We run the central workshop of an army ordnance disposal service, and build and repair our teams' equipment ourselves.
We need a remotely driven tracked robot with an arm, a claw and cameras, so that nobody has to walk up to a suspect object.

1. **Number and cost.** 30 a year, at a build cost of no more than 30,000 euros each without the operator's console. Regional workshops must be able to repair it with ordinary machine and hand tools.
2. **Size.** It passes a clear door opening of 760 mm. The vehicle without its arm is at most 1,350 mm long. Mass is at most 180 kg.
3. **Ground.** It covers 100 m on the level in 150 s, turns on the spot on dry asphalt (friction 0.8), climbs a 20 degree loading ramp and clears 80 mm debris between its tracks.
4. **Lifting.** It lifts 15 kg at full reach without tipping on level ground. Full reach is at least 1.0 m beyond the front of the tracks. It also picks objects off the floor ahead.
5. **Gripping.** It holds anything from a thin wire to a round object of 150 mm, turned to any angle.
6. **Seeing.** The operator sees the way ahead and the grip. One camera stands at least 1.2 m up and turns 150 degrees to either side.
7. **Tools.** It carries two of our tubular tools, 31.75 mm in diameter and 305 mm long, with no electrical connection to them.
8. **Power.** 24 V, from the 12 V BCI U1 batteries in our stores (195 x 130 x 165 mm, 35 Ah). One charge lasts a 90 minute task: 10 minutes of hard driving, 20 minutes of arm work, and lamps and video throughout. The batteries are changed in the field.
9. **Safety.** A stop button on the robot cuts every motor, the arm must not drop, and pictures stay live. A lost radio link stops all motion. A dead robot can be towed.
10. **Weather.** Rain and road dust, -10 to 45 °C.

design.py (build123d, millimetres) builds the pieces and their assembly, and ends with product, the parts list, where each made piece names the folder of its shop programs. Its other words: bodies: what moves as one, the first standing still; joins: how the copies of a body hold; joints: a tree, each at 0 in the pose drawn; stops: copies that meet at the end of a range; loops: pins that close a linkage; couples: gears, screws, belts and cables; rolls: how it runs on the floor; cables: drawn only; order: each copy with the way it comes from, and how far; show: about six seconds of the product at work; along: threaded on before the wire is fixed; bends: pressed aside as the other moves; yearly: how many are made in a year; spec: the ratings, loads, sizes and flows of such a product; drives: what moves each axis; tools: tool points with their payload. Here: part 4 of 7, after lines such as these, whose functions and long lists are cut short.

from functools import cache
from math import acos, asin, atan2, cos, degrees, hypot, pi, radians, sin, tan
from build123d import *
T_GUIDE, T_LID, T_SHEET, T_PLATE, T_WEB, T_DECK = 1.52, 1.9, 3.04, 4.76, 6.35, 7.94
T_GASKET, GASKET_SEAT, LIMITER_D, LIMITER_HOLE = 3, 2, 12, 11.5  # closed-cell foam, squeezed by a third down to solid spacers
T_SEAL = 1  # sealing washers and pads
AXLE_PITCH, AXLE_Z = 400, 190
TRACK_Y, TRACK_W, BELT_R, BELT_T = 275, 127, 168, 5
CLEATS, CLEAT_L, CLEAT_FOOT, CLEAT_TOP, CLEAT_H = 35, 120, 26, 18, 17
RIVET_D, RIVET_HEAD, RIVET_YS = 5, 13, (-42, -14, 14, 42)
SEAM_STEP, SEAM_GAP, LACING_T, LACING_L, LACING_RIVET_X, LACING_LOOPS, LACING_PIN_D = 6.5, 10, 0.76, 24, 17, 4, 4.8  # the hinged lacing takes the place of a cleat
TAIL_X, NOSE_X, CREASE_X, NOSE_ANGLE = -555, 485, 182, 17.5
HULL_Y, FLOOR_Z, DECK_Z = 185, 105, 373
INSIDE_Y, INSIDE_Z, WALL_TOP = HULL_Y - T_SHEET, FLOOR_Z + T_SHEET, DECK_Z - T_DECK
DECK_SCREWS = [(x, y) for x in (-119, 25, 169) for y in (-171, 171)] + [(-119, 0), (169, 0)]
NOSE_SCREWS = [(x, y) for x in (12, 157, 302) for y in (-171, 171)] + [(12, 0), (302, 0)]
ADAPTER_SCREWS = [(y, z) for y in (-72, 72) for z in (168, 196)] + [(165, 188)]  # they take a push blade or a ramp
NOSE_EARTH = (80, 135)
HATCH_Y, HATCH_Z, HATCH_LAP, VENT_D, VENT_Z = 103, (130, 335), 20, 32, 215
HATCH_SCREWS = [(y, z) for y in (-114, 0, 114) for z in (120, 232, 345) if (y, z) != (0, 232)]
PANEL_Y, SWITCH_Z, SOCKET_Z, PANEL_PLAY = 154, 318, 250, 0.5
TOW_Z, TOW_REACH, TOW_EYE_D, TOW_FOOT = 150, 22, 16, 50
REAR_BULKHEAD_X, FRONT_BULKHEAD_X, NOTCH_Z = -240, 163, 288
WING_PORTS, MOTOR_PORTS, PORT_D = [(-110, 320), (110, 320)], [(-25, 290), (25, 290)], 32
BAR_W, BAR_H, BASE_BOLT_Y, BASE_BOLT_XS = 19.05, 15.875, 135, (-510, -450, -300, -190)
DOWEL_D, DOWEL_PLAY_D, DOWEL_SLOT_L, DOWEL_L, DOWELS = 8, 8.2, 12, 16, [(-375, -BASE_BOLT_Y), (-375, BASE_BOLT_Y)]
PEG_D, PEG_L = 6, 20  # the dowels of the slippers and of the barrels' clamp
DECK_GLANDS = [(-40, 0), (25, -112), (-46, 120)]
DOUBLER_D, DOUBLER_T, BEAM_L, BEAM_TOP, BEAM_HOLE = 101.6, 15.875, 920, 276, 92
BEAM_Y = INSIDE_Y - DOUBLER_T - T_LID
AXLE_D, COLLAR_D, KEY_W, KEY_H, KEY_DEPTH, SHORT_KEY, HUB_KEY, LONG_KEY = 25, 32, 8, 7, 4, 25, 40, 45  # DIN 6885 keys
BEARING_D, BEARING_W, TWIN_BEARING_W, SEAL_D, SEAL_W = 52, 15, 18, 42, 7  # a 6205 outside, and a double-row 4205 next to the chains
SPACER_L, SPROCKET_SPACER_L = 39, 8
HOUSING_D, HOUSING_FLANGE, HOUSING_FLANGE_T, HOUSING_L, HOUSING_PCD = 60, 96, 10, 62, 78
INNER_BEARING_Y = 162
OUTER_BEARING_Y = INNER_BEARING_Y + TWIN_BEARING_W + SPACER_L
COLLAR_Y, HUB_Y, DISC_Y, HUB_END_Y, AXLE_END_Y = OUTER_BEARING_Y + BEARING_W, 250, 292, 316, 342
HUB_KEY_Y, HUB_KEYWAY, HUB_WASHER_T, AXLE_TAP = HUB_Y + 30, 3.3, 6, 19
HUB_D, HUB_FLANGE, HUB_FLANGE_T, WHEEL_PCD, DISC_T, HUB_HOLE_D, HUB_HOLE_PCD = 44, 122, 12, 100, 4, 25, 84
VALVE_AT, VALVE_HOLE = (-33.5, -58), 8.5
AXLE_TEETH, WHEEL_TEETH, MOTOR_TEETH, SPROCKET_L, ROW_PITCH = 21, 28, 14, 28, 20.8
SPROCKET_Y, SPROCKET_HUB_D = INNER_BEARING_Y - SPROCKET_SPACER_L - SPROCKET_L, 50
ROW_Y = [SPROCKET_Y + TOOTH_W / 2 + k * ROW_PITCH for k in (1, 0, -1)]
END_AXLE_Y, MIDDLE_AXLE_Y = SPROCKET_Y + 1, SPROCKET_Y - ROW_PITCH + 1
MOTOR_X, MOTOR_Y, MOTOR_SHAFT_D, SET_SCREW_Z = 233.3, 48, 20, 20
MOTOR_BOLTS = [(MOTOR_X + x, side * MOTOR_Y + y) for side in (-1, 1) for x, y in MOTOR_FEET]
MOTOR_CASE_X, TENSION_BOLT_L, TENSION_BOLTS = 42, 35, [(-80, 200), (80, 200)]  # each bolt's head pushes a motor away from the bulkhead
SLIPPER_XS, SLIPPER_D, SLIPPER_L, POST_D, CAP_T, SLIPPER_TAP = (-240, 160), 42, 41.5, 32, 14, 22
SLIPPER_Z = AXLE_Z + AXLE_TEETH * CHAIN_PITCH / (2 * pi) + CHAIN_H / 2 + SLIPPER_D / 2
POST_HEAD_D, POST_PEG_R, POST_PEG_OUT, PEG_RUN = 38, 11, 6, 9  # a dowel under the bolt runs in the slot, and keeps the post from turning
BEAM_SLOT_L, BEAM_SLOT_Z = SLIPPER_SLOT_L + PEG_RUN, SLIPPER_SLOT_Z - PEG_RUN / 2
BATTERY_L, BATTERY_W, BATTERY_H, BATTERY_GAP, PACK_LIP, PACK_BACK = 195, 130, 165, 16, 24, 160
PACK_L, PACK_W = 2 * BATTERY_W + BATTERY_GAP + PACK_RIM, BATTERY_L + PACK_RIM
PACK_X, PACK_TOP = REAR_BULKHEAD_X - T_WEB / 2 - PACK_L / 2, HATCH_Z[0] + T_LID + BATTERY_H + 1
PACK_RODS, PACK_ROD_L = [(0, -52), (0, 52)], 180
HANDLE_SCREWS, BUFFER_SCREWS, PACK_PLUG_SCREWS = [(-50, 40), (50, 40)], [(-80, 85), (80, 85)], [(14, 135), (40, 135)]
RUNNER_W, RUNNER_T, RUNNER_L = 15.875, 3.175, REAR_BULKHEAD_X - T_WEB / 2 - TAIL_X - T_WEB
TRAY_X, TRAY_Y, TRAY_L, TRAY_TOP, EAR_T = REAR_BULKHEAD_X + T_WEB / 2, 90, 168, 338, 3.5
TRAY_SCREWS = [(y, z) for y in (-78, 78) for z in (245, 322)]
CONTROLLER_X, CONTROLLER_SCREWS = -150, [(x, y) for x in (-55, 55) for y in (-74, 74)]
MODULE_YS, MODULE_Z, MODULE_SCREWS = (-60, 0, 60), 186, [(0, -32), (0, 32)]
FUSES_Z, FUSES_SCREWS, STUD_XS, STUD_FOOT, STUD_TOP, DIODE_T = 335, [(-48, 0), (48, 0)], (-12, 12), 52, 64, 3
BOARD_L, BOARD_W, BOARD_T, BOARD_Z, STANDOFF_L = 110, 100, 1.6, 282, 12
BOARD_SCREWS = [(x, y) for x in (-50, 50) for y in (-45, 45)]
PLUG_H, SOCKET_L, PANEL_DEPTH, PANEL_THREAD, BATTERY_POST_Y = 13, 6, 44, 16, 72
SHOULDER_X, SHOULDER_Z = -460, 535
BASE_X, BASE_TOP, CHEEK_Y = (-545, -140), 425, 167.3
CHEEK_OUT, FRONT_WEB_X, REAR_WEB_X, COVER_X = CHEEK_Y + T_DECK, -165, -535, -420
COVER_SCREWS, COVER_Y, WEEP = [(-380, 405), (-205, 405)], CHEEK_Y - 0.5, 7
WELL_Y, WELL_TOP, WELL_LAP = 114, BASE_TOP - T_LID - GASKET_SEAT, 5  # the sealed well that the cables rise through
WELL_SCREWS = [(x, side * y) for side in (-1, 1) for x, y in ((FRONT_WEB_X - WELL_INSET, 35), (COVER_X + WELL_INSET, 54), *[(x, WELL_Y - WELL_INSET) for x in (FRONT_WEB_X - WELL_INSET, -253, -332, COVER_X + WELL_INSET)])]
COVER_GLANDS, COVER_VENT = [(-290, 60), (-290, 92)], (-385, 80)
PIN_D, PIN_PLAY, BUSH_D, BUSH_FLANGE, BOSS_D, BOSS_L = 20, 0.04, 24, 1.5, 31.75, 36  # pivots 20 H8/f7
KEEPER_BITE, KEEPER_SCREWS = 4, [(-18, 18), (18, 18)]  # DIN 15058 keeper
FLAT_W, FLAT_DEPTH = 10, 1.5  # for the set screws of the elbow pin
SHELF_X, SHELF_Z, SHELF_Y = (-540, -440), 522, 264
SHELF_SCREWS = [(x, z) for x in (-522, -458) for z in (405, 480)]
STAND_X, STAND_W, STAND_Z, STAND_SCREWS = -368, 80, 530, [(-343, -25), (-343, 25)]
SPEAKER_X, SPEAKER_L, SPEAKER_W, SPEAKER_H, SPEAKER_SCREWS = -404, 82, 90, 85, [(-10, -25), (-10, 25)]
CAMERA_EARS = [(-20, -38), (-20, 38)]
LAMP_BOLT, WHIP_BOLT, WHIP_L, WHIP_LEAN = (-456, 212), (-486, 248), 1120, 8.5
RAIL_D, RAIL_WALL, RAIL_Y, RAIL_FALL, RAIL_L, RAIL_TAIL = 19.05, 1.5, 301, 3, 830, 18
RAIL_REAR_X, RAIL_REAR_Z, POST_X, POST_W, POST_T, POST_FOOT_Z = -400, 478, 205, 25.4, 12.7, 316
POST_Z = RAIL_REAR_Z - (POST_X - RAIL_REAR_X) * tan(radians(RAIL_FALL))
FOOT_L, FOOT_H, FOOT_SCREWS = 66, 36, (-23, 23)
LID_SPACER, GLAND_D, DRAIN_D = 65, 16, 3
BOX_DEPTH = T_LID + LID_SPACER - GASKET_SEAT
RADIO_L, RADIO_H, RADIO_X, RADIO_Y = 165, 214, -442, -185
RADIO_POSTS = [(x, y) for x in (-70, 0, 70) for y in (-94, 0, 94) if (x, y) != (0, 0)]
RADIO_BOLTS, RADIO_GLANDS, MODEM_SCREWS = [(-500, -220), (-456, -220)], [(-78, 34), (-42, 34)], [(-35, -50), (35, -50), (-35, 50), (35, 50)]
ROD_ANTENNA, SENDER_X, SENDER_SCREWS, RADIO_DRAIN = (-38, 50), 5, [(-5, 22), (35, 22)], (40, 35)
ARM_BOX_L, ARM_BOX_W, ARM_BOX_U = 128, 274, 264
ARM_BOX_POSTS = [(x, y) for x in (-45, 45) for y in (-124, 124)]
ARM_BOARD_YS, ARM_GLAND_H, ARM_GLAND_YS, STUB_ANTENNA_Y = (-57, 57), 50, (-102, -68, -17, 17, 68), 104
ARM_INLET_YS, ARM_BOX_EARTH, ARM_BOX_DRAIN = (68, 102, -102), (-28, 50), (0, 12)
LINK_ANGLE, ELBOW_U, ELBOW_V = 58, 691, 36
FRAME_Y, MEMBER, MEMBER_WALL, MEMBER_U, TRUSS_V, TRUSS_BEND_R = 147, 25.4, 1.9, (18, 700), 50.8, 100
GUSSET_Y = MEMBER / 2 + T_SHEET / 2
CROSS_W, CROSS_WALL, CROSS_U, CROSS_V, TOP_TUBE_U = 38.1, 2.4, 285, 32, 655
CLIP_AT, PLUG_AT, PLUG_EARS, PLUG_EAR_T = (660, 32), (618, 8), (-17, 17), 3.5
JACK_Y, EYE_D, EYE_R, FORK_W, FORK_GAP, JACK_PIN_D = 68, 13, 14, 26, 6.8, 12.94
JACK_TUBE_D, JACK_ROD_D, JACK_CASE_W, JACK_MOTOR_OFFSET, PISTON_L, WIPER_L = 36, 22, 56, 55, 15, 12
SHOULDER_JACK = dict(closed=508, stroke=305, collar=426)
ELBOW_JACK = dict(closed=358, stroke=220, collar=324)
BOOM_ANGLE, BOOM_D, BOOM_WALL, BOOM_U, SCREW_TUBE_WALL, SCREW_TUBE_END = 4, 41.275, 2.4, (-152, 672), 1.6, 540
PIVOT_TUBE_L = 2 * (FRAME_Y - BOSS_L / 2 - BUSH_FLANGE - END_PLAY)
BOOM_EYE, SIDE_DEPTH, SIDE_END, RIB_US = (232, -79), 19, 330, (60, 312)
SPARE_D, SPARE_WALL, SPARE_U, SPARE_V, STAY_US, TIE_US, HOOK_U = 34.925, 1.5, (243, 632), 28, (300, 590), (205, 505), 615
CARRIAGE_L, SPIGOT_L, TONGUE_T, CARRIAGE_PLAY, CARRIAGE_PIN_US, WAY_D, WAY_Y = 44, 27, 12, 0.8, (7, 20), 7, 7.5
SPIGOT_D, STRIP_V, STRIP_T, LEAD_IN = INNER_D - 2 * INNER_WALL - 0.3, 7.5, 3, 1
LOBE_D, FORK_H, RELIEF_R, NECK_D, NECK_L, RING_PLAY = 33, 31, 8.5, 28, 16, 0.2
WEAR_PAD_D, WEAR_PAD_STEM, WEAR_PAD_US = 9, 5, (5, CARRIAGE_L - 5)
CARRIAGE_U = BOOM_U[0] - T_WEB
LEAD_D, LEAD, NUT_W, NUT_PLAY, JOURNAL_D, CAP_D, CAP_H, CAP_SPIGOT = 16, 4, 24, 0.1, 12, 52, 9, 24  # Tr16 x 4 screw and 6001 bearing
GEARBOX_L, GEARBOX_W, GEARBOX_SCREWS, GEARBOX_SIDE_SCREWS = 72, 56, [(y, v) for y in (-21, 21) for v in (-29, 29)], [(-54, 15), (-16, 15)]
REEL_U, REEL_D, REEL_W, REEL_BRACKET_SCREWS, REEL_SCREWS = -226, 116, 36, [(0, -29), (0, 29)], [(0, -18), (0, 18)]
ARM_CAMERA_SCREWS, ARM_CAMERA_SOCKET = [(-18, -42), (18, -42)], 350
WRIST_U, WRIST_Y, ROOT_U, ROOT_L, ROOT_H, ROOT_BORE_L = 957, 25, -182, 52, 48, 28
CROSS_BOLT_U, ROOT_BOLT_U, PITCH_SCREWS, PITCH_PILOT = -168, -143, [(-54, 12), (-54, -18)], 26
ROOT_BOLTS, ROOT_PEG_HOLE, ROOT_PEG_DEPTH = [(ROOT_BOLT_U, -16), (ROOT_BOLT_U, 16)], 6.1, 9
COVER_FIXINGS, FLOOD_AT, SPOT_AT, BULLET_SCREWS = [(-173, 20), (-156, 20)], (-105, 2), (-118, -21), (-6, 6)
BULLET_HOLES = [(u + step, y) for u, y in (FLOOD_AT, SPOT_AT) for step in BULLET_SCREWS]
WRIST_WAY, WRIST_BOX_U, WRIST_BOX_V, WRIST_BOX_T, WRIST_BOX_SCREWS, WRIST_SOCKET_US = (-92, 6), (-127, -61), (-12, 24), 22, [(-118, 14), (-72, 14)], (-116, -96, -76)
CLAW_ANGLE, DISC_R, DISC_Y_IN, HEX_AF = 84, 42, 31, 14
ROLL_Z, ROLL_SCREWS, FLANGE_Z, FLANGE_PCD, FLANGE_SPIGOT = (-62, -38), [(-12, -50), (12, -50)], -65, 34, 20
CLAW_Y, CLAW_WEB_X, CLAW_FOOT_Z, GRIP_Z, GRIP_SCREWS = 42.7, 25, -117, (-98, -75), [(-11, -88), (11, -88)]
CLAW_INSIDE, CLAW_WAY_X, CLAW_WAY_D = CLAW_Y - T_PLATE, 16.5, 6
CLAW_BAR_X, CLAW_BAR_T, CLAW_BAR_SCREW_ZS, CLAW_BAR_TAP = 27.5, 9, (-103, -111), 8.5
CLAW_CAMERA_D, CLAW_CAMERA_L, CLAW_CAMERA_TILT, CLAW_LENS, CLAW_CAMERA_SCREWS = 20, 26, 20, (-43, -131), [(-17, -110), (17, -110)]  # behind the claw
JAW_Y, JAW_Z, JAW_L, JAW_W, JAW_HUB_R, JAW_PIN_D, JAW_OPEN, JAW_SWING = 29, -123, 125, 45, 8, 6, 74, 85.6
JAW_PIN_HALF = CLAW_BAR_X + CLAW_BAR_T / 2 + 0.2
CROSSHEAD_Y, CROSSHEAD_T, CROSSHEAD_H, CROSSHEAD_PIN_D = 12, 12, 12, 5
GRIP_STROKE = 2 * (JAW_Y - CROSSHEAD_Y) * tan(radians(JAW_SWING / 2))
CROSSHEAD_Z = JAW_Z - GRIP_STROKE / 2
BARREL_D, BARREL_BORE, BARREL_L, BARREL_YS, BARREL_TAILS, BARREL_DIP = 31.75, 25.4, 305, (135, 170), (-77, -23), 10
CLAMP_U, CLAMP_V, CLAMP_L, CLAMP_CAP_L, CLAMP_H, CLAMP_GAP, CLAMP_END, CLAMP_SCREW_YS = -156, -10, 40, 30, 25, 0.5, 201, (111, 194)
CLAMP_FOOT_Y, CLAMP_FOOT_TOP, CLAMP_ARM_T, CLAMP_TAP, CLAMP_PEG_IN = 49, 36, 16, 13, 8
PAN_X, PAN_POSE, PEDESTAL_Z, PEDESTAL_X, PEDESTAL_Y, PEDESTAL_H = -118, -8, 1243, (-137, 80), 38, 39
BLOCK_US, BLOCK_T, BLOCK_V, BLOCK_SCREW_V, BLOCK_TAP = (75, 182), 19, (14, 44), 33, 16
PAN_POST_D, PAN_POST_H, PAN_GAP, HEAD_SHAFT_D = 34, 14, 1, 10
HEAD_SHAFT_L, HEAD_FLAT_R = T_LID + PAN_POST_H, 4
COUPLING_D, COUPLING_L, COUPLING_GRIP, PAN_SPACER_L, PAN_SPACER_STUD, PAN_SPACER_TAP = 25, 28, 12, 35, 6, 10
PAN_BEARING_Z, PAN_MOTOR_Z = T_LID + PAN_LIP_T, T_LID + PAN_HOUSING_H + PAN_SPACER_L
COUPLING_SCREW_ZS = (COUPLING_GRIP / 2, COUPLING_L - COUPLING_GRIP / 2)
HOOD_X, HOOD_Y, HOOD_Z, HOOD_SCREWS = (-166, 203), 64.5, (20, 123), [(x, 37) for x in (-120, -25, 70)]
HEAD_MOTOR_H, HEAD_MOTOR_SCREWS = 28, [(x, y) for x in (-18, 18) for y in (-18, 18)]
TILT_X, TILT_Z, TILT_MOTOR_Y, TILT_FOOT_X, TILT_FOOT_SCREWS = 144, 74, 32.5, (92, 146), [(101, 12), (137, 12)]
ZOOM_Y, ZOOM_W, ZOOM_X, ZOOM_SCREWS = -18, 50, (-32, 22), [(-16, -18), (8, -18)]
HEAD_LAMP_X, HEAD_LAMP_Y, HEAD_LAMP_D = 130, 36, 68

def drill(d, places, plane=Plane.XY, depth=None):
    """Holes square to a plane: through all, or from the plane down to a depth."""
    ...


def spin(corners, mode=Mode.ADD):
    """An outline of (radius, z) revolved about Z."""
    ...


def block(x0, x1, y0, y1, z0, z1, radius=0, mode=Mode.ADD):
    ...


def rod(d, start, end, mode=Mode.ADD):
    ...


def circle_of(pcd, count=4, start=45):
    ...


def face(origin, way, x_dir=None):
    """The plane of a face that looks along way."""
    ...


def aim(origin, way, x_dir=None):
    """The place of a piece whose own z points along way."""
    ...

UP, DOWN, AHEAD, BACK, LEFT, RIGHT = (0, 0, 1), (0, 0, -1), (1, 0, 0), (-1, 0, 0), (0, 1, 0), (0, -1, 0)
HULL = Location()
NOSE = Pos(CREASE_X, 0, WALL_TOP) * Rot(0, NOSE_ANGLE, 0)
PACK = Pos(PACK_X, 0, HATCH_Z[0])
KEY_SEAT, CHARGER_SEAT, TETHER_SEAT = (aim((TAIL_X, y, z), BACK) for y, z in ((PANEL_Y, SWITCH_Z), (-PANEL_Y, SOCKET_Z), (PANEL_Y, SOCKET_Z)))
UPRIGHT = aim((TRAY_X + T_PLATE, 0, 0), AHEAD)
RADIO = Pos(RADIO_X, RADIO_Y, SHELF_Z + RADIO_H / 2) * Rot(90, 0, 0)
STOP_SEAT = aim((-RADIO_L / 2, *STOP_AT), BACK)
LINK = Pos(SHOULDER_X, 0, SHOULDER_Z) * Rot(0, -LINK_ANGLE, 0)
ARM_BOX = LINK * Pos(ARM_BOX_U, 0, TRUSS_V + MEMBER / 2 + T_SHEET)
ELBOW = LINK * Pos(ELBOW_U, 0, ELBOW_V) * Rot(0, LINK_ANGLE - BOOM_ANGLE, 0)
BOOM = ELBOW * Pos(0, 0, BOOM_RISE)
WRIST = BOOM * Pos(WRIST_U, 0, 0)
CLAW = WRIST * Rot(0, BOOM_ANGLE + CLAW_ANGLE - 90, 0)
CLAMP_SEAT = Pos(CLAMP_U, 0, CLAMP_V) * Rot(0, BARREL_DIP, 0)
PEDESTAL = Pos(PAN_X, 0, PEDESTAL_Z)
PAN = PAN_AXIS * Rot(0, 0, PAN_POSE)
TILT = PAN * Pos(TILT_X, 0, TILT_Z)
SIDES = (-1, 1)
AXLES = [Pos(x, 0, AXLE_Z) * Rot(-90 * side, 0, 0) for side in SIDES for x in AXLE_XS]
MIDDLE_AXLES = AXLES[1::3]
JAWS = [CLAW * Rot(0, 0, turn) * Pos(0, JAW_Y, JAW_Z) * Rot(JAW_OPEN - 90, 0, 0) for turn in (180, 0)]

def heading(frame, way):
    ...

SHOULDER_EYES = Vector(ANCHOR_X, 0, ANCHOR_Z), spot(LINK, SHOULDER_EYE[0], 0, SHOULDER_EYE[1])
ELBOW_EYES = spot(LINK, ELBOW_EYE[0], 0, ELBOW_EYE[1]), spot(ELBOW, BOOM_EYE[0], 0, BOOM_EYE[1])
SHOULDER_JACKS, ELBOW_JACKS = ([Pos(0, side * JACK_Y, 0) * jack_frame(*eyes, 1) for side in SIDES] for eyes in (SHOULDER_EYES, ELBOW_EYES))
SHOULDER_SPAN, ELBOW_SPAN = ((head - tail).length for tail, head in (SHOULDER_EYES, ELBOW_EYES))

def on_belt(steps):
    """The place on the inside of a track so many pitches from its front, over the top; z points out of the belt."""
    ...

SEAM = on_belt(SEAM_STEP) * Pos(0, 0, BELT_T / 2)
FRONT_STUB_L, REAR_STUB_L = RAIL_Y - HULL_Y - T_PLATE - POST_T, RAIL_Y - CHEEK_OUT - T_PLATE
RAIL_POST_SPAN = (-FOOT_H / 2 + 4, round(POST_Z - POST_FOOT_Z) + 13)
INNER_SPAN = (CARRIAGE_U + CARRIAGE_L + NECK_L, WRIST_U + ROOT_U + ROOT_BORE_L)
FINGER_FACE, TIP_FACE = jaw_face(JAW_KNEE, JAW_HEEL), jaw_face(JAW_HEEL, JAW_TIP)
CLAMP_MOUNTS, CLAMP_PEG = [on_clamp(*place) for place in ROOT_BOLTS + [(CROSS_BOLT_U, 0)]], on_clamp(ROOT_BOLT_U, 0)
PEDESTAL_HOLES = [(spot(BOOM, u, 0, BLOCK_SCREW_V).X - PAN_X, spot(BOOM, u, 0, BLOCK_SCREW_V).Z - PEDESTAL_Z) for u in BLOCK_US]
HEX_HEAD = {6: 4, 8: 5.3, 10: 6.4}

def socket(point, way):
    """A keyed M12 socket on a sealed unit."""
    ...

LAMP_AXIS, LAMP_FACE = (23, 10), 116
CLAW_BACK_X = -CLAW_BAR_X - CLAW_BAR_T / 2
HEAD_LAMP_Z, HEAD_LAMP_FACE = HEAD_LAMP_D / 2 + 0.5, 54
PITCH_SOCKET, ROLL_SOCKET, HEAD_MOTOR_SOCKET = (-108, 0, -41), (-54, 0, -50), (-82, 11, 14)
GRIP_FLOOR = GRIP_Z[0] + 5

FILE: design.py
@cache
def make_grip_motor():
    with BuildPart() as case:
        block(-22, 22, 0.1 - CLAW_INSIDE, CLAW_INSIDE - 0.1, *GRIP_Z, 3)
        rod(24, (-58, 0, sum(GRIP_Z) / 2), (-22, 0, sum(GRIP_Z) / 2))
        rod(14, (0, 0, GRIP_Z[1]), (0, 0, GRIP_FLOOR + GRIP_STROKE + 7))
        rod(11.6, (0, 0, GRIP_FLOOR), (0, 0, GRIP_FLOOR + GRIP_STROKE + 5), Mode.SUBTRACT)
        rod(9.1, (0, 0, GRIP_Z[0]), (0, 0, GRIP_FLOOR), Mode.SUBTRACT)
        for side in SIDES:
            for x, z in GRIP_SCREWS:
                drill(4, [(0, 0)], face((x, side * (CLAW_INSIDE - 0.1), z), (0, side, 0)), 9)
    return case.part


@cache
def make_grip_rod():
    tip = CROSSHEAD_Z + CROSSHEAD_H / 2
    with BuildPart() as ram:
        rod(9, (0, 0, tip), (0, 0, GRIP_FLOOR))
        rod(11.5, (0, 0, GRIP_FLOOR), (0, 0, GRIP_FLOOR + 5))
        drill(5, [(0, 0)], face((0, 0, tip), DOWN), 10)
    return ram.part


@cache
def make_head_motor():
    with BuildPart() as case:
        block(-26, 26, -26, 26, 0, HEAD_MOTOR_H, 5)
        rod(26, HEAD_MOTOR_SOCKET, (-26, *HEAD_MOTOR_SOCKET[1:]))
        socket(HEAD_MOTOR_SOCKET, BACK)
        spin([(0, 0), (HEAD_SHAFT_D / 2 + 0.05, 0), (HEAD_SHAFT_D / 2 + 0.05, 9.8), (14.2, 9.8), (14.2, 18.2), (0, 18.2)], Mode.SUBTRACT)
        drill(4, HEAD_MOTOR_SCREWS, face((0, 0, 0), DOWN), 8)
    return case.part


@cache
def make_head_shaft():
    tip = -HEAD_SHAFT_L
    with BuildPart() as shaft:
        rod(HEAD_SHAFT_D - 0.03, (0, 0, tip), (0, 0, 10))
        rod(28, (0, 0, 10), (0, 0, 18))
        block(-6, -HEAD_FLAT_R, -5, 5, tip, -T_LID - 2, mode=Mode.SUBTRACT)
    return shaft.part


@cache
def make_pan_coupling():
    """Two hubs whose tenons slide in a disc, so that it passes torque and nothing else. The three are drawn as one"""
    bore, hub, disc = HEAD_SHAFT_D / 2, COUPLING_D / 2, COUPLING_GRIP + 0.5
    with BuildPart() as coupling:
        spin([(bore + 0.5, 0), (hub, 0), (hub, COUPLING_L / 2), (0, COUPLING_L / 2), (0, disc), (bore, disc), (bore, 0.5)])
        mirror(about=Plane.XY.offset(COUPLING_L / 2))
        drill(5, [(0, z) for z in COUPLING_SCREW_ZS], face((-hub, 0, 0), BACK, RIGHT), hub)
    return coupling.part


# Where the copies stand


def both_sides(y, frame=HULL):
    return [frame * Pos(0, side * y, 0) for side in SIDES]


def on_face(frame, points):
    return [frame * Pos(x, y, 0) for x, y in points]


def outward(y, points, frame=HULL):
    """At (x, z) on the right and the left side, with z pointing away from the middle."""
    return [frame * aim((x, side * y, z), (0, side, 0)) for side in SIDES for x, z in points]


def inward(y, points):
    return [aim((x, side * y, z), (0, -side, 0)) for side in SIDES for x, z in points]


def on_axles(*ys):
    return [axle * Pos(0, 0, y) for axle in AXLES for y in ys]


def on_slippers(y):
    return outward(y, [(x, SLIPPER_Z) for x in SLIPPER_XS])


def key_seat(axle, y):
    return axle * aim((0, AXLE_D / 2 - KEY_DEPTH, y), LEFT, UP)


def stub_seat(side, x, z, length):
    return Pos(x, side * (RAIL_Y - length), z) * Rot(0, RAIL_FALL, 0) * aim((0, 0, 0), AHEAD, (0, side, 0))


END_AXLES = [axle for k, axle in enumerate(AXLES) if k % 3 != 1]
STACK_ENDS = [SPROCKET_Y, SPROCKET_Y - ROW_PITCH, SPROCKET_Y] * 2
TRACKS = both_sides(TRACK_Y, Pos(0, 0, AXLE_Z))
CONTROLLER = Pos(CONTROLLER_X, 0, INSIDE_Z + T_PLATE)
MODULES = on_face(UPRIGHT, [(y, MODULE_Z) for y in MODULE_YS])
BOARD_SEATS = [UPRIGHT * Pos(0, BOARD_Z, -T_PLATE)] + [ARM_BOX * Pos(0, y, 0) * Rot(0, 0, 90) for y in ARM_BOARD_YS]
PANEL = [RADIO * STOP_SEAT, KEY_SEAT * Pos(0, 0, T_SHEET), CHARGER_SEAT, TETHER_SEAT]
STOP, KEY, CHARGER, TETHER = range(4)
FUSE_BLOCK = aim((FRONT_BULKHEAD_X + T_WEB / 2, 0, FUSES_Z), AHEAD)
PACK_WALL = PACK * aim((-PACK_L / 2, 0, 0), BACK, RIGHT)
BATTERIES = on_face(PACK * Pos(0, 0, T_LID), [(side * (BATTERY_W + BATTERY_GAP) / 2, 0) for side in SIDES])
REAR_MINUS, REAR_PLUS, FRONT_PLUS, FRONT_MINUS = (battery * Pos(0, side * BATTERY_POST_Y, BATTERY_H) for battery in BATTERIES for side in SIDES)
LID_TOP = DECK_Z + GASKET_SEAT + T_LID
SPEAKER, LAMP = Pos(SPEAKER_X, 0, STAND_Z), Pos(*LAMP_BOLT, SHELF_Z)
RAILS = [Pos(RAIL_REAR_X, side * RAIL_Y, RAIL_REAR_Z) * Rot(0, RAIL_FALL, 0) for side in SIDES]
GLAND_SEATS = {
    "base cover": on_face(Pos(0, 0, BASE_TOP), COVER_GLANDS),
    "deck lid": on_face(Pos(0, 0, LID_TOP), DECK_GLANDS),
    "radio": [RADIO * aim((RADIO_L / 2, y, z), AHEAD) for y, z in RADIO_GLANDS],
    "arm box": [ARM_BOX * aim((end * ARM_BOX_L / 2, y, ARM_GLAND_H), (end, 0, 0)) for end, ys in zip(SIDES, (ARM_INLET_YS, ARM_GLAND_YS)) for y in ys],
}
GUSSETS = [LINK * Pos(0, side * FRAME_Y + flank * GUSSET_Y, 0) for side in SIDES for flank in (-side, side)]
LINK_FLANK = LINK * Pos(0, -FRAME_Y - GUSSET_Y - T_SHEET / 2, 0) * Rot(90, 0, 0)
PIN_SEATS = [(SHOULDER_EYES[0], heading(SHOULDER_JACKS[0], BACK)), (SHOULDER_EYES[1], heading(LINK, BACK)), (ELBOW_EYES[0], heading(ELBOW_JACKS[0], BACK)), (ELBOW_EYES[1], Vector(DOWN))]
SCREW_AXIS = BOOM * Pos(0, -JACK_Y, 0)
REEL = BOOM * aim((REEL_U, REEL_W / 2 + 8, 0), RIGHT)
WRIST_TOP, CLAMP = WRIST * Pos(0, 0, ROOT_H / 2 + T_SHEET), WRIST * CLAMP_SEAT
HEAD_LAMPS = both_sides(HEAD_LAMP_Y, PAN * Pos(HEAD_LAMP_X, 0, HOOD_Z[1]))
LAMP_FRONT = aim((HEAD_LAMP_FACE, 0, HEAD_LAMP_Z), AHEAD)
HEAD_MOTORS = [PAN * Pos(0, 0, PAN_MOTOR_Z), TILT * aim((0, TILT_MOTOR_Y, 0), LEFT)]
ZOOM = TILT * Pos(0, ZOOM_Y, 0)

at = {}

# Hull
at["Hull tub"] = [HULL]
at["Axle doubler"] = on_axles(INSIDE_Y - DOUBLER_T)
at["Slipper block"] = outward(INSIDE_Y - DOUBLER_T, [(x, BEAM_SLOT_Z) for x in SLIPPER_XS])
at["Axle beam"] = [Rot(0, 0, 180), HULL]
at["Pack runner"] = [Pos(TAIL_X + T_WEB + RUNNER_L / 2, side * HATCH_Y, z) * Rot(90 * k, 0, 0) * Pos(0, -RUNNER_T, -RUNNER_T)
                     for k, (side, z) in enumerate(((-1, HATCH_Z[0]), (1, HATCH_Z[0]), (1, PACK_TOP), (-1, PACK_TOP)))]
at["Motor bed"] = [Pos(0, 0, INSIDE_Z)]
at["Rear bulkhead"] = [Pos(REAR_BULKHEAD_X, 0, 0)]
at["Front bulkhead"] = [Pos(FRONT_BULKHEAD_X, 0, 0)]
at["Anchor lug"] = both_sides(JACK_Y)
at["Nose plate"] = [Pos(NOSE_X, 0, 0)]
at["Tail plate"] = [Pos(TAIL_X, 0, 0)]
at["Tow lug"] = both_sides(PANEL_Y, Pos(TAIL_X, 0, TOW_Z))
at["Deck plate"] = [Pos(0, 0, DECK_Z)]
at["Bolt bar"] = both_sides(BASE_BOLT_Y, Pos(0, 0, WALL_TOP))
at["Nose frame"] = [NOSE]
at["Deck gasket"] = [Pos(0, 0, DECK_Z + GASKET_SEAT - T_GASKET)]
at["Deck lid"] = [Pos(0, 0, DECK_Z + GASKET_SEAT)]
at["Deck screw"] = on_face(Pos(0, 0, LID_TOP), DECK_SCREWS)
at["Nose gasket"] = [NOSE * Pos(0, 0, T_DECK + GASKET_SEAT - T_GASKET)]
at["Nose lid"] = [NOSE * Pos(0, 0, T_DECK + GASKET_SEAT)]
at["Nose screw"] = on_face(NOSE * Pos(0, 0, T_DECK + GASKET_SEAT + T_LID), NOSE_SCREWS)
at["Hatch gasket"] = [Pos(TAIL_X - GASKET_SEAT + T_GASKET, 0, 0)]
at["Tail hatch"] = [Pos(TAIL_X - GASKET_SEAT, 0, 0)]
at["Hatch screw"] = [aim((TAIL_X - GASKET_SEAT - T_LID, y, z), BACK) for y, z in HATCH_SCREWS]
at["Well screw"] = on_face(Pos(0, 0, BASE_TOP), WELL_SCREWS)
LID_SCREWS = {"Deck lid": "Deck screw", "Nose lid": "Nose screw", "Tail hatch": "Hatch screw", "Base cover": "Well screw"}
at["Gasket spacer"] = [place * Pos(0, 0, -T_LID - GASKET_SEAT) for screw in LID_SCREWS.values() for place in at[screw]]
at["Vent"] = [aim((TAIL_X - GASKET_SEAT - T_LID, 0, VENT_Z), BACK), Pos(*COVER_VENT, BASE_TOP)]
at["Vent nut"] = [vent * aim((0, 0, -T_LID), DOWN) for vent in at["Vent"]]
at["Adapter screw"] = [aim((NOSE_X, y, z), AHEAD) for y, z in ADAPTER_SCREWS]

at["Adapter nut"] = [aim((NOSE_X - T_SHEET, y, z), BACK) for y, z in ADAPTER_SCREWS]
at["Earth screw"] = [aim((NOSE_X, *NOSE_EARTH), AHEAD), ARM_BOX * aim((ARM_BOX_EARTH[0], -ARM_BOX_W / 2, ARM_BOX_EARTH[1]), RIGHT)]
at["Earth nut"] = [screw * aim((0, 0, -wall), DOWN) for screw, wall in zip(at["Earth screw"], (T_SHEET, T_LID))]
at["Grommet"] = [aim((x, y, z), AHEAD) for x, ports in ((REAR_BULKHEAD_X, WING_PORTS), (FRONT_BULKHEAD_X, WING_PORTS + MOTOR_PORTS)) for y, z in ports]

# Axles, wheels and tracks
at["Axle housing"] = on_axles(HULL_Y)
at["Housing screw"] = [axle * Pos(x, y, HULL_Y + HOUSING_FLANGE_T) for axle in AXLES for x, y in circle_of(HOUSING_PCD)]
at["Axle seal"] = on_axles(HULL_Y + HOUSING_L - SEAL_W - 1)
at["Bearing outer ring"] = on_axles(OUTER_BEARING_Y)
at["Bearing inner ring"] = on_axles(OUTER_BEARING_Y)
at["Twin bearing outer ring"] = on_axles(INNER_BEARING_Y)
at["Twin bearing inner ring"] = on_axles(INNER_BEARING_Y)
at["Outer spacer"] = on_axles(INNER_BEARING_Y + TWIN_BEARING_W)
at["Inner spacer"] = on_axles(INNER_BEARING_Y + TWIN_BEARING_W)
at["Sprocket spacer"] = on_axles(INNER_BEARING_Y - SPROCKET_SPACER_L)
at["Circlip"] = on_axles(INNER_BEARING_Y - 2)
at["End axle"] = END_AXLES
at["Middle axle"] = MIDDLE_AXLES
at["Hub key"] = [key_seat(axle, HUB_KEY_Y) for axle in AXLES]
at["Long key"] = [key_seat(axle, MIDDLE_AXLE_Y + LONG_KEY / 2) for axle in MIDDLE_AXLES]
at["Short key"] = [key_seat(axle, END_AXLE_Y + SHORT_KEY / 2) for axle in END_AXLES]
at["Axle sprocket"] = [axle * Pos(0, 0, SPROCKET_Y + SPROCKET_L * (k % 2)) * Rot(0, 180 * (k % 2), 0) for k, axle in enumerate(END_AXLES)]
at["Double sprocket"] = [axle * Pos(0, 0, SPROCKET_Y - ROW_PITCH) for axle in MIDDLE_AXLES]
at["Wheel sprocket"] = at["Double sprocket"]
at["End washer"] = [axle * aim((0, 0, y), DOWN) for axle, y in zip(AXLES, STACK_ENDS)]
at["Axle bolt"] = [axle * aim((0, 0, y - T_PLATE), DOWN) for axle, y in zip(AXLES, STACK_ENDS)]
at["Wheel hub"] = on_axles(DISC_Y)
at["Hub washer"] = on_axles(HUB_END_Y)
at["Hub nut"] = on_axles(HUB_END_Y + HUB_WASHER_T)
at["Rim"] = on_axles(TRACK_Y)
at["Tyre"] = on_axles(TRACK_Y)
at["Valve"] = [axle * Pos(*VALVE_AT, DISC_Y + DISC_T) for axle in AXLES]
at["Wheel bolt"] = [axle * Pos(x, y, DISC_Y + DISC_T) for axle in AXLES for x, y in circle_of(WHEEL_PCD, start=0)]
at["Track belt"] = TRACKS
at["Cleat"] = [track * on_belt(k + 0.5) * Pos(0, 0, BELT_T) for track in TRACKS for k in range(CLEATS) if k + 0.5 != SEAM_STEP]
at["Track guide"] = [track * on_belt(k) for track in TRACKS for k in range(CLEATS)]
at["Rivet"] = [track * on_belt(k) * Pos(0, y, BELT_T) for track in TRACKS for k in range(CLEATS) for y in RIVET_YS]
at["Belt lacing"] = [track * SEAM * Rot(0, 0, turn) for track in TRACKS for turn in (0, 180)]
at["Lacing rivet"] = [leaf * Pos(LACING_RIVET_X, y, BELT_T / 2 + LACING_T) for leaf in at["Belt lacing"] for y in RIVET_YS]
at["Lacing pin"] = [track * SEAM * Rot(90, 0, 0) for track in TRACKS]

# Chain drive
at["Track motor"] = both_sides(MOTOR_Y, Pos(MOTOR_X, 0, AXLE_Z))
at["Track motor shaft"] = [axle * Pos(MOTOR_X, 0, MOTOR_Y) for axle in MIDDLE_AXLES]
at["Motor sprocket"] = [axle * Pos(MOTOR_X, 0, SPROCKET_Y - ROW_PITCH) for axle in MIDDLE_AXLES]
at["Sprocket set screw"] = [seat * aim((MOTOR_SHAFT_D / 2 + 9.99, 0, SET_SCREW_Z), AHEAD) for seat in at["Motor sprocket"]]
at["Motor washer"] = [aim((x, y, FLOOR_Z), DOWN) for x, y in MOTOR_BOLTS]
at["Motor bolt"] = [aim((x, y, FLOOR_Z - 2), DOWN) for x, y in MOTOR_BOLTS]
at["Tension bolt"] = [aim((MOTOR_X - MOTOR_CASE_X - HEX_HEAD[8], y, z), AHEAD) for y, z in TENSION_BOLTS]
at["Tension nut"] = [aim((FRONT_BULKHEAD_X + T_WEB / 2, y, z), AHEAD) for y, z in TENSION_BOLTS]
at["Motor chain"] = [axle * Pos(0, 0, ROW_Y[2]) for axle in MIDDLE_AXLES]
at["Axle chain"] = [axle * Pos(x, 0, y) for axle in MIDDLE_AXLES for x, y in ((0, ROW_Y[0]), (-AXLE_PITCH, ROW_Y[1]))]
at["Slipper post"] = [aim((x, side * BEAM_Y, SLIPPER_Z), (0, side, 0), DOWN) for side in SIDES for x in SLIPPER_XS]
at["Slipper dowel"] = [post * Pos(POST_PEG_R, 0, POST_PEG_OUT - PEG_L) for post in at["Slipper post"]]
at["Chain slipper"] = on_slippers(BEAM_Y - 0.2)
at["Slipper cover"] = on_slippers(HULL_Y)
at["Slipper cap"] = on_slippers(HULL_Y + T_LID)
at["Slipper bolt"] = on_slippers(HULL_Y + T_LID + CAP_T)

# Supply and control in the hull
at["Battery tray"] = [PACK]
at["Tray nut"] = on_face(PACK * Pos(0, 0, T_LID), PACK_RODS)
at["Battery"] = BATTERIES
at["Battery bar"] = [PACK * Pos(0, 0, T_LID + BATTERY_H)]
at["Battery rod"] = on_face(PACK * Pos(0, 0, PACK_ROD_L + 0.5), PACK_RODS)
at["Battery spacer"] = on_face(PACK * Pos(0, 0, T_LID + 4), PACK_RODS)
at["Battery nut"] = on_face(PACK * Pos(0, 0, 2 * T_LID + BATTERY_H), PACK_RODS)
at["Terminal fuse"] = [REAR_PLUS]
at["Terminal boot"] = [REAR_MINUS, FRONT_PLUS, FRONT_MINUS]
at["Pack handle"] = [PACK_WALL * Pos(0, HANDLE_SCREWS[0][1], 0)]
at["Pack buffer"] = on_face(PACK_WALL, BUFFER_SCREWS)
at["Pack plug"] = [PACK_WALL * Pos(0, PACK_PLUG_SCREWS[0][1], 0)]
at["Pack screw"] = [PACK * aim((T_LID - PACK_L / 2, y, z), AHEAD) for y, z in HANDLE_SCREWS + BUFFER_SCREWS + PACK_PLUG_SCREWS]
at["Electronics tray"] = [HULL]
at["Tray screw"] = on_face(UPRIGHT, TRAY_SCREWS)
at["Track controller"] = [CONTROLLER]
at["Contactor"] = [MODULES[0]]
at["Bypass diode"] = [MODULES[0] * Pos(0, 0, STUD_FOOT)]
at["Stud nut"] = [MODULES[0] * Pos(x, 0, STUD_FOOT + DIODE_T) for x in STUD_XS]
at["Safety relay"] = [MODULES[1]]
at["Fuse block"] = [FUSE_BLOCK]
at["Fuse block screw"] = on_face(FUSE_BLOCK * Pos(0, 0, EAR_T), FUSES_SCREWS)
at["Converter"] = [MODULES[2]]
at["Module screw"] = on_face(CONTROLLER * Pos(0, 0, EAR_T), CONTROLLER_SCREWS) + [p for module in MODULES for p in on_face(module * Pos(0, 0, EAR_T), MODULE_SCREWS)]
at["Board standoff"] = [p for seat in BOARD_SEATS for p in on_face(seat, BOARD_SCREWS)]
at["Driver board"] = [seat * Pos(0, 0, STANDOFF_L) for seat in BOARD_SEATS]
at["Board screw"] = [p for seat in BOARD_SEATS for p in on_face(seat * Pos(0, 0, STANDOFF_L + BOARD_T), BOARD_SCREWS)]
at["Switch guard"] = [KEY_SEAT]
at["Stop button"] = [PANEL[STOP]]
at["Key switch"] = [PANEL[KEY]]
at["Charging socket"] = [PANEL[CHARGER]]
at["Tether socket"] = [PANEL[TETHER]]
at["Panel nut"] = [PANEL[k] * aim((0, 0, -wall), DOWN) for k, wall in ((STOP, T_LID), (KEY, T_SHEET), (TETHER, T_WEB))]
at["Charging socket nut"] = [PANEL[CHARGER] * aim((0, 0, -T_WEB), DOWN)]

# Arm base and rails
at["Base dowel"] = on_face(Pos(0, 0, WALL_TOP), DOWELS)
at["Base plate"] = [Pos(0, 0, DECK_Z)]
at["Base cheek"] = both_sides(CHEEK_Y + T_DECK / 2)
at["Low web"] = [Pos(x, 0, 0) for x in (FRONT_WEB_X, COVER_X)]
at["Well side"] = both_sides(WELL_Y)
at["Well frame"] = [Pos(0, 0, WELL_TOP)]
at["Rear web"] = [Pos(REAR_WEB_X, 0, 0)]
at["Base bolt"] = [Pos(x, side * BASE_BOLT_Y, DECK_Z + T_DECK) for x in BASE_BOLT_XS for side in SIDES]
at["Well gasket"] = [Pos(0, 0, BASE_TOP - T_LID)]
at["Base cover"] = [HULL]
at["Cover nut"] = inward(COVER_Y - T_LID, COVER_SCREWS)
at["Cover screw"] = outward(CHEEK_OUT, COVER_SCREWS)
at["Camera stand"] = [HULL]
at["Stand washer"] = on_face(Pos(0, 0, BASE_TOP + T_PLATE), STAND_SCREWS)
at["Stand screw"] = [washer * Pos(0, 0, T_SEAL) for washer in at["Stand washer"]]
at["Stand nut"] = [aim((x, y, BASE_TOP - T_LID), DOWN) for x, y in STAND_SCREWS]
at["Speaker"] = [SPEAKER]
at["Speaker screw"] = [SPEAKER * aim((x, y, -T_PLATE), DOWN) for x, y in SPEAKER_SCREWS]
at["Drive camera"] = [SPEAKER * Pos(0, 0, SPEAKER_H)]
at["Camera screw"] = on_face(SPEAKER * Pos(0, 0, SPEAKER_H + EAR_T), CAMERA_EARS)
at["Radio shelf"] = [HULL]
at["Lamp shelf"] = [HULL]
at["Shelf screw"] = outward(CHEEK_OUT + T_PLATE, SHELF_SCREWS)
at["Drive lamp"] = [LAMP]
at["Drive lamp lens"] = [LAMP * aim((LAMP_FACE, *LAMP_AXIS), AHEAD)]
at["Lamp bolt"] = [LAMP * Pos(0, 0, 4)]
at["Whip"] = [Pos(*WHIP_BOLT, SHELF_Z)]
at["Shelf nut"] = [aim((*p, SHELF_Z - T_PLATE), DOWN) for p in (LAMP_BOLT, WHIP_BOLT)]
at["Rail"] = RAILS
at["Rail post"] = [Pos(POST_X, side * (HULL_Y + T_PLATE + POST_T / 2), POST_FOOT_Z) * Rot(0, -90, 0) * Rot(90, 0, 0) for side in SIDES]
at["Front stub"] = [stub_seat(side, POST_X, POST_Z, FRONT_STUB_L) for side in SIDES]
at["Rear stub"] = [stub_seat(side, RAIL_REAR_X, RAIL_REAR_Z, REAR_STUB_L) for side in SIDES]
at["Rail foot"] = outward(HULL_Y, [(POST_X, POST_FOOT_Z)]) + outward(CHEEK_OUT, [(RAIL_REAR_X, RAIL_REAR_Z)])
at["Rail plug"] = [rail * aim((x, 0, 0), way) for rail in RAILS for x, way in ((-RAIL_TAIL, BACK), (RAIL_L - RAIL_TAIL, AHEAD))]
at["Post plug"] = [Pos(POST_X, side * (HULL_Y + T_PLATE + POST_T / 2), POST_FOOT_Z + RAIL_POST_SPAN[1]) for side in SIDES]
at["Post screw"] = outward(HULL_Y + T_PLATE, [(POST_X + x, POST_FOOT_Z) for x in FOOT_SCREWS])
at["Post nut"] = inward(INSIDE_Y, [(POST_X + x, POST_FOOT_Z) for x in FOOT_SCREWS])
at["Rail screw"] = outward(CHEEK_OUT + T_PLATE, [(RAIL_REAR_X + x, RAIL_REAR_Z) for x in FOOT_SCREWS])

# Radio box and arm box
at["Radio box"] = [RADIO]
at["Radio gasket"] = [RADIO * Pos(0, 0, BOX_DEPTH + GASKET_SEAT - T_GASKET)]
at["Radio lid"] = [RADIO * Pos(0, 0, BOX_DEPTH + GASKET_SEAT)]
at["Arm box"] = [ARM_BOX]
at["Arm box gasket"] = [ARM_BOX * Pos(0, 0, BOX_DEPTH + GASKET_SEAT - T_GASKET)]
at["Arm box lid"] = [ARM_BOX * Pos(0, 0, BOX_DEPTH + GASKET_SEAT)]
at["Lid spacer"] = on_face(RADIO * Pos(0, 0, T_LID), RADIO_POSTS) + on_face(ARM_BOX * Pos(0, 0, T_LID), ARM_BOX_POSTS)
at["Lid washer"] = [spacer * Pos(0, 0, LID_SPACER + T_LID) for spacer in at["Lid spacer"]]
at["Box lid screw"] = [washer * Pos(0, 0, T_SEAL) for washer in at["Lid washer"]]
at["Radio post screw"] = [RADIO * aim((x, y, 0), DOWN) for x, y in RADIO_POSTS]
at["Arm box screw"] = [ARM_BOX * aim((x, y, -T_SHEET), DOWN) for x, y in ARM_BOX_POSTS]
at["Radio bolt"] = on_face(Pos(0, 0, SHELF_Z + T_LID), RADIO_BOLTS)
at["Radio nut"] = [aim((x, y, SHELF_Z - T_PLATE), DOWN) for x, y in RADIO_BOLTS]
at["Modem"] = [RADIO * Pos(0, 0, T_LID)]
at["Sender pad"] = [RADIO * aim((SENDER_X, RADIO_H / 2, SENDER_SCREWS[0][1]), LEFT)]
at["Video sender"] = [at["Sender pad"][0] * Pos(0, 0, T_SEAL)]
at["Modem screw"] = [RADIO * aim((x, y, 0), DOWN) for x, y in MODEM_SCREWS] + [RADIO * aim((x, RADIO_H / 2 - T_LID, z), RIGHT) for x, z in SENDER_SCREWS]
at["Antenna seal"] = [RADIO * aim((ROD_ANTENNA[0], RADIO_H / 2, ROD_ANTENNA[1]), LEFT), ARM_BOX * aim((ARM_BOX_L / 2, STUB_ANTENNA_Y, ARM_GLAND_H), AHEAD, UP)]
at["Rod antenna"] = [at["Antenna seal"][0] * Pos(0, 0, T_SEAL)]
at["Stub antenna"] = [at["Antenna seal"][1] * Pos(0, 0, T_SEAL)]
at["Antenna nut"] = [seal * aim((0, 0, -T_LID), DOWN) for seal in at["Antenna seal"]]
at["Gland"] = sum(GLAND_SEATS.values(), [])
at["Gland nut"] = [gland * aim((0, 0, -T_LID), DOWN) for gland in at["Gland"]]

# Lower link and jacks
at["Front member"] = both_sides(FRAME_Y, LINK)
at["Rear member"] = both_sides(FRAME_Y, LINK)
at["Foot gusset"] = GUSSETS
at["Middle gusset"] = GUSSETS
at["Head gusset"] = GUSSETS
at["Foot boss"] = outward(FRAME_Y, [(0, 0)], LINK)
at["Head boss"] = outward(FRAME_Y, [(ELBOW_U, ELBOW_V)], LINK)
at["Cross tube"] = [LINK * Pos(CROSS_U, 0, CROSS_V) * Rot(0, 0, 90)]
at["Top tube"] = [LINK * Pos(TOP_TUBE_U, 0, 0) * Rot(0, 0, 90)]
at["Shoulder lug"] = both_sides(JACK_Y, LINK)
at["Elbow lug"] = both_sides(JACK_Y, LINK)
at["Box strap"] = on_face(ARM_BOX, [(x, 0) for x, y in ARM_BOX_POSTS[::2]])
at["Pivot bush"] = outward(FRAME_Y + BOSS_L / 2, [(0, 0)], LINK) + outward(PIVOT_TUBE_L / 2, [(0, 0)], ELBOW)
at["Shoulder pin"] = [aim((SHOULDER_X, 0, SHOULDER_Z), LEFT, UP)]
at["Keeper"] = [Pos(SHOULDER_X, CHEEK_OUT, SHOULDER_Z)]
at["Keeper screw"] = [aim((SHOULDER_X + x, CHEEK_OUT + T_PLATE, SHOULDER_Z + z), LEFT) for x, z in KEEPER_SCREWS]
at["Elbow pin"] = [LINK * aim((ELBOW_U, 0, ELBOW_V), LEFT)]
at["Elbow set screw"] = [boss * aim((PIN_D / 2 - FLAT_DEPTH + 8, 0, 0), AHEAD) for boss in at["Head boss"]]
at["Cable clip"] = [LINK_FLANK * Pos(*CLIP_AT)]
at["Clip bolt"] = [LINK_FLANK * Pos(*CLIP_AT, 1.6)]
at["Clip nut"] = [LINK_FLANK * aim((*CLIP_AT, -T_SHEET), DOWN)]
at["Elbow plug"] = [LINK_FLANK * Pos(*PLUG_AT)]
at["Plug screw"] = on_face(LINK_FLANK * Pos(*PLUG_AT, PLUG_EAR_T), [(u, 0) for u in PLUG_EARS])
at["Shoulder jack"] = SHOULDER_JACKS
at["Shoulder wiper"] = [jack * Pos(0, 0, SHOULDER_JACK["collar"] - WIPER_L) for jack in SHOULDER_JACKS]
at["Shoulder rod"] = [jack * Pos(0, 0, SHOULDER_SPAN) for jack in SHOULDER_JACKS]
at["Jack boot"] = SHOULDER_JACKS
at["Elbow jack"] = ELBOW_JACKS
at["Elbow wiper"] = [jack * Pos(0, 0, ELBOW_JACK["collar"] - WIPER_L) for jack in ELBOW_JACKS]
at["Elbow rod"] = [jack * Pos(0, 0, ELBOW_SPAN) for jack in ELBOW_JACKS]
at["Jack pin"] = [aim(eye + Vector(0, side * (JACK_Y - FORK_W / 2), 0), (0, -side, 0), way) for eye, way in PIN_SEATS for side in SIDES]
at["Pin clip"] = [pin * Pos(0, 0, -FORK_W - 1.42) for pin in at["Jack pin"]]

# Boom
at["Pivot tube"] = [ELBOW * Rot(90, 0, 0)]
at["Boom side"] = both_sides(JACK_Y, ELBOW)
at["Boom rib"] = [BOOM * Pos(u, 0, 0) for u in RIB_US]
at["Boom tube"] = [BOOM]
at["Screw tube"] = [SCREW_AXIS]
at["Spare tube"] = [BOOM * Pos(0, JACK_Y, SPARE_V)]
at["Screw tube tie"] = [BOOM * Pos(u, 0, 0) * Rot(180, 0, 0) for u in TIE_US]
at["Slot strip"] = [BOOM * Pos(0, 0, STRIP_V + STRIP_T / 2), SCREW_AXIS * Rot(180, 0, 0) * Pos(0, 0, STRIP_V + STRIP_T / 2)]
at["Spare tube tie"] = [BOOM * Pos(u, 0, 0) * Rot(degrees(atan2(SPARE_V, JACK_Y)), 0, 0) for u in STAY_US]
at["Boom hook"] = [BOOM * Pos(HOOK_U, 0, -BOOM_D / 2)]
at["Tail flange"] = [BOOM * Pos(BOOM_U[0], 0, 0)]
at["Pedestal block"] = [BOOM * Pos(u, 0, 0) for u in BLOCK_US]
at["Spare plug"] = [BOOM * aim((u, JACK_Y, SPARE_V), way) for u, way in zip(SPARE_U, (BACK, AHEAD))]
at["Nose bush"] = [BOOM * aim((BOOM_U[1], 0, 0), AHEAD)]
at["Screw cap"] = [SCREW_AXIS * aim((SCREW_TUBE_END, 0, 0), AHEAD, UP)]
at["Grease plug"] = [at["Screw cap"][0] * Pos(0, 0, CAP_H)]
at["Cap bearing outer ring"] = [SCREW_AXIS * aim((SCREW_TUBE_END - CAP_SPIGOT, 0, 0), AHEAD)]
at["Cap bearing inner ring"] = at["Cap bearing outer ring"]
at["Cap screw"] = [SCREW_AXIS * aim((SCREW_TUBE_END - 8, 0, side * BOOM_D / 2), (0, 0, side)) for side in SIDES]
at["Boom motor"] = [SCREW_AXIS * Pos(CARRIAGE_U, 0, 0)]
at["Boom motor shaft"] = at["Boom motor"]
at["Boom motor screw"] = [SCREW_AXIS * aim((CARRIAGE_U - GEARBOX_L, y, v), BACK) for y, v in GEARBOX_SCREWS]
at["Gearbox screw"] = [SCREW_AXIS * aim((CARRIAGE_U + u, -GEARBOX_W / 2, v), RIGHT) for u, v in GEARBOX_SIDE_SCREWS]
at["Lead screw"] = at["Boom motor"]
at["Lead nut"] = [SCREW_AXIS * Pos(CARRIAGE_U + CARRIAGE_L / 2, 0, 0)]
at["Carriage"] = [BOOM * Pos(CARRIAGE_U, 0, 0)]
at["Inner tube"] = [BOOM]
at["Carriage pin"] = [BOOM * Pos(INNER_SPAN[0] + u, 0, -16) for u in CARRIAGE_PIN_US]
at["Wear ring"] = [BOOM * aim((CARRIAGE_U + CARRIAGE_L + RING_PLAY / 2, 0, 0), AHEAD)]

at["Wear pad"] = [SCREW_AXIS * aim((CARRIAGE_U + u, 0, side * FORK_H / 2), (0, 0, side)) for side in SIDES for u in WEAR_PAD_US]
at["Reel bracket"] = [BOOM * Pos(CARRIAGE_U, 0, 0)]
at["Cable reel"] = [REEL]
at["Reel screw"] = [BOOM * aim((CARRIAGE_U - T_SHEET, y, v), BACK) for y, v in REEL_BRACKET_SCREWS] + [REEL * aim((x, y, -T_SHEET), DOWN) for x, y in REEL_SCREWS]
at["Arm camera"] = [BOOM * Pos(RIB_US[1] + T_WEB / 2, 0, 0)]
at["Arm camera lens"] = [at["Arm camera"][0] * aim((79, 0, -62), AHEAD)]
at["Arm camera screw"] = [BOOM * aim((RIB_US[1] - T_WEB / 2, y, v), BACK) for y, v in ARM_CAMERA_SCREWS]

# Wrist and claw
at["Wrist root"] = [WRIST]
at["Wrist plate"] = both_sides(WRIST_Y + T_PLATE / 2, WRIST)
at["Wrist screw"] = outward(WRIST_Y + T_PLATE, PITCH_SCREWS, WRIST)
at["Cross bolt"] = [WRIST * aim((CROSS_BOLT_U, -WRIST_Y - T_PLATE, 0), RIGHT)]
at["Wrist cover"] = [WRIST * Pos(0, 0, ROOT_H / 2)]
at["Wrist cover screw"] = on_face(WRIST_TOP, COVER_FIXINGS)
at["Wrist flood lamp"] = on_face(WRIST_TOP, [FLOOD_AT])
at["Wrist spot lamp"] = on_face(WRIST_TOP, [SPOT_AT])
at["Bullet screw"] = [WRIST * aim((*p, ROOT_H / 2), DOWN) for p in BULLET_HOLES]
at["Wrist junction box"] = [WRIST]
at["Wrist box screw"] = [WRIST * aim((u, WRIST_Y, v), RIGHT) for u, v in WRIST_BOX_SCREWS]
at["Lamp plug"] = [WRIST * aim((WRIST_WAY[0], -WRIST_Y - T_PLATE, WRIST_WAY[1]), RIGHT)]
at["Lamp plug nut"] = [at["Lamp plug"][0] * aim((0, 0, -T_PLATE), DOWN)]
at["Clamp base"] = [CLAMP]
at["Clamp cap"] = [CLAMP]
at["Clamp mount screw"] = [WRIST * aim((u, -WRIST_Y - T_PLATE, v), RIGHT) for u, v in ROOT_BOLTS]
at["Clamp dowel"] = [CLAMP * aim(CLAMP_PEG, RIGHT) * Pos(0, 0, -CLAMP_PEG_IN)]
at["Clamp screw"] = on_face(CLAMP * Pos(0, 0, CLAMP_H), [(0, y) for y in CLAMP_SCREW_YS])
at["Tool barrel"] = [CLAMP * aim((u, y, 0), AHEAD) for u, y in zip(BARREL_TAILS, BARREL_YS)]
at["Pitch motor"] = [WRIST]
at["Pitch shaft"] = [CLAW * Rot(90, 0, 0)]
at["Wrist cheek"] = both_sides(DISC_Y_IN + T_DECK / 2, CLAW)
at["Cheek washer"] = outward(DISC_Y_IN + T_DECK, [(0, 0)], CLAW)
at["Cheek screw"] = outward(DISC_Y_IN + T_DECK + 1.6, [(0, 0)], CLAW)
at["Roll motor"] = [CLAW]
at["Roll screw"] = outward(DISC_Y_IN + T_DECK, ROLL_SCREWS, CLAW)
at["Roll flange"] = [CLAW]
at["Claw frame"] = [CLAW]
at["Flange screw"] = [CLAW * aim((x, y, FLANGE_Z - T_PLATE), DOWN) for x, y in circle_of(FLANGE_PCD)]
at["Grip motor"] = [CLAW]
at["Grip rod"] = [CLAW]
at["Claw bar"] = [CLAW * Pos(side * CLAW_BAR_X, 0, 0) for side in SIDES]
at["Claw screw"] = outward(CLAW_Y, GRIP_SCREWS + [(side * CLAW_BAR_X, z) for side in SIDES for z in CLAW_BAR_SCREW_ZS], CLAW)
at["Claw camera"] = [CLAW]
at["Claw camera screw"] = [CLAW * aim((CLAW_BACK_X - EAR_T, y, z), BACK) for y, z in CLAW_CAMERA_SCREWS]
at["Crosshead"] = [CLAW * Pos(0, 0, CROSSHEAD_Z)]
at["Crosshead screw"] = [CLAW * aim((0, 0, CROSSHEAD_Z - CROSSHEAD_H / 2), DOWN)]
at["Crosshead pin"] = [CLAW * aim((-20, side * CROSSHEAD_Y, CROSSHEAD_Z), AHEAD) for side in SIDES]
at["Jaw"] = JAWS
at["Jaw pad"] = [jaw * FINGER_FACE for jaw in JAWS]
at["Tip pad"] = [jaw * TIP_FACE for jaw in JAWS]
at["Jaw pin"] = [CLAW * aim((JAW_PIN_HALF - 0.1, side * JAW_Y, JAW_Z), AHEAD, (0, -side, 0)) for side in SIDES]
at["Jaw clip"] = [pin * Pos(0, 0, -2 * JAW_PIN_HALF - 0.72) for pin in at["Jaw pin"]]

# Camera head
at["Pedestal"] = [PEDESTAL]
at["Pedestal screw"] = outward(PEDESTAL_Y, PEDESTAL_HOLES, PEDESTAL)
at["Pan post"] = [PEDESTAL]
at["Pan post nut"] = [PEDESTAL * aim((0, 0, -T_SHEET), DOWN)]
at["Pan housing"] = [PAN * Pos(0, 0, T_LID)]
at["Pan bearing outer ring"] = [PAN * Pos(0, 0, PAN_BEARING_Z)]
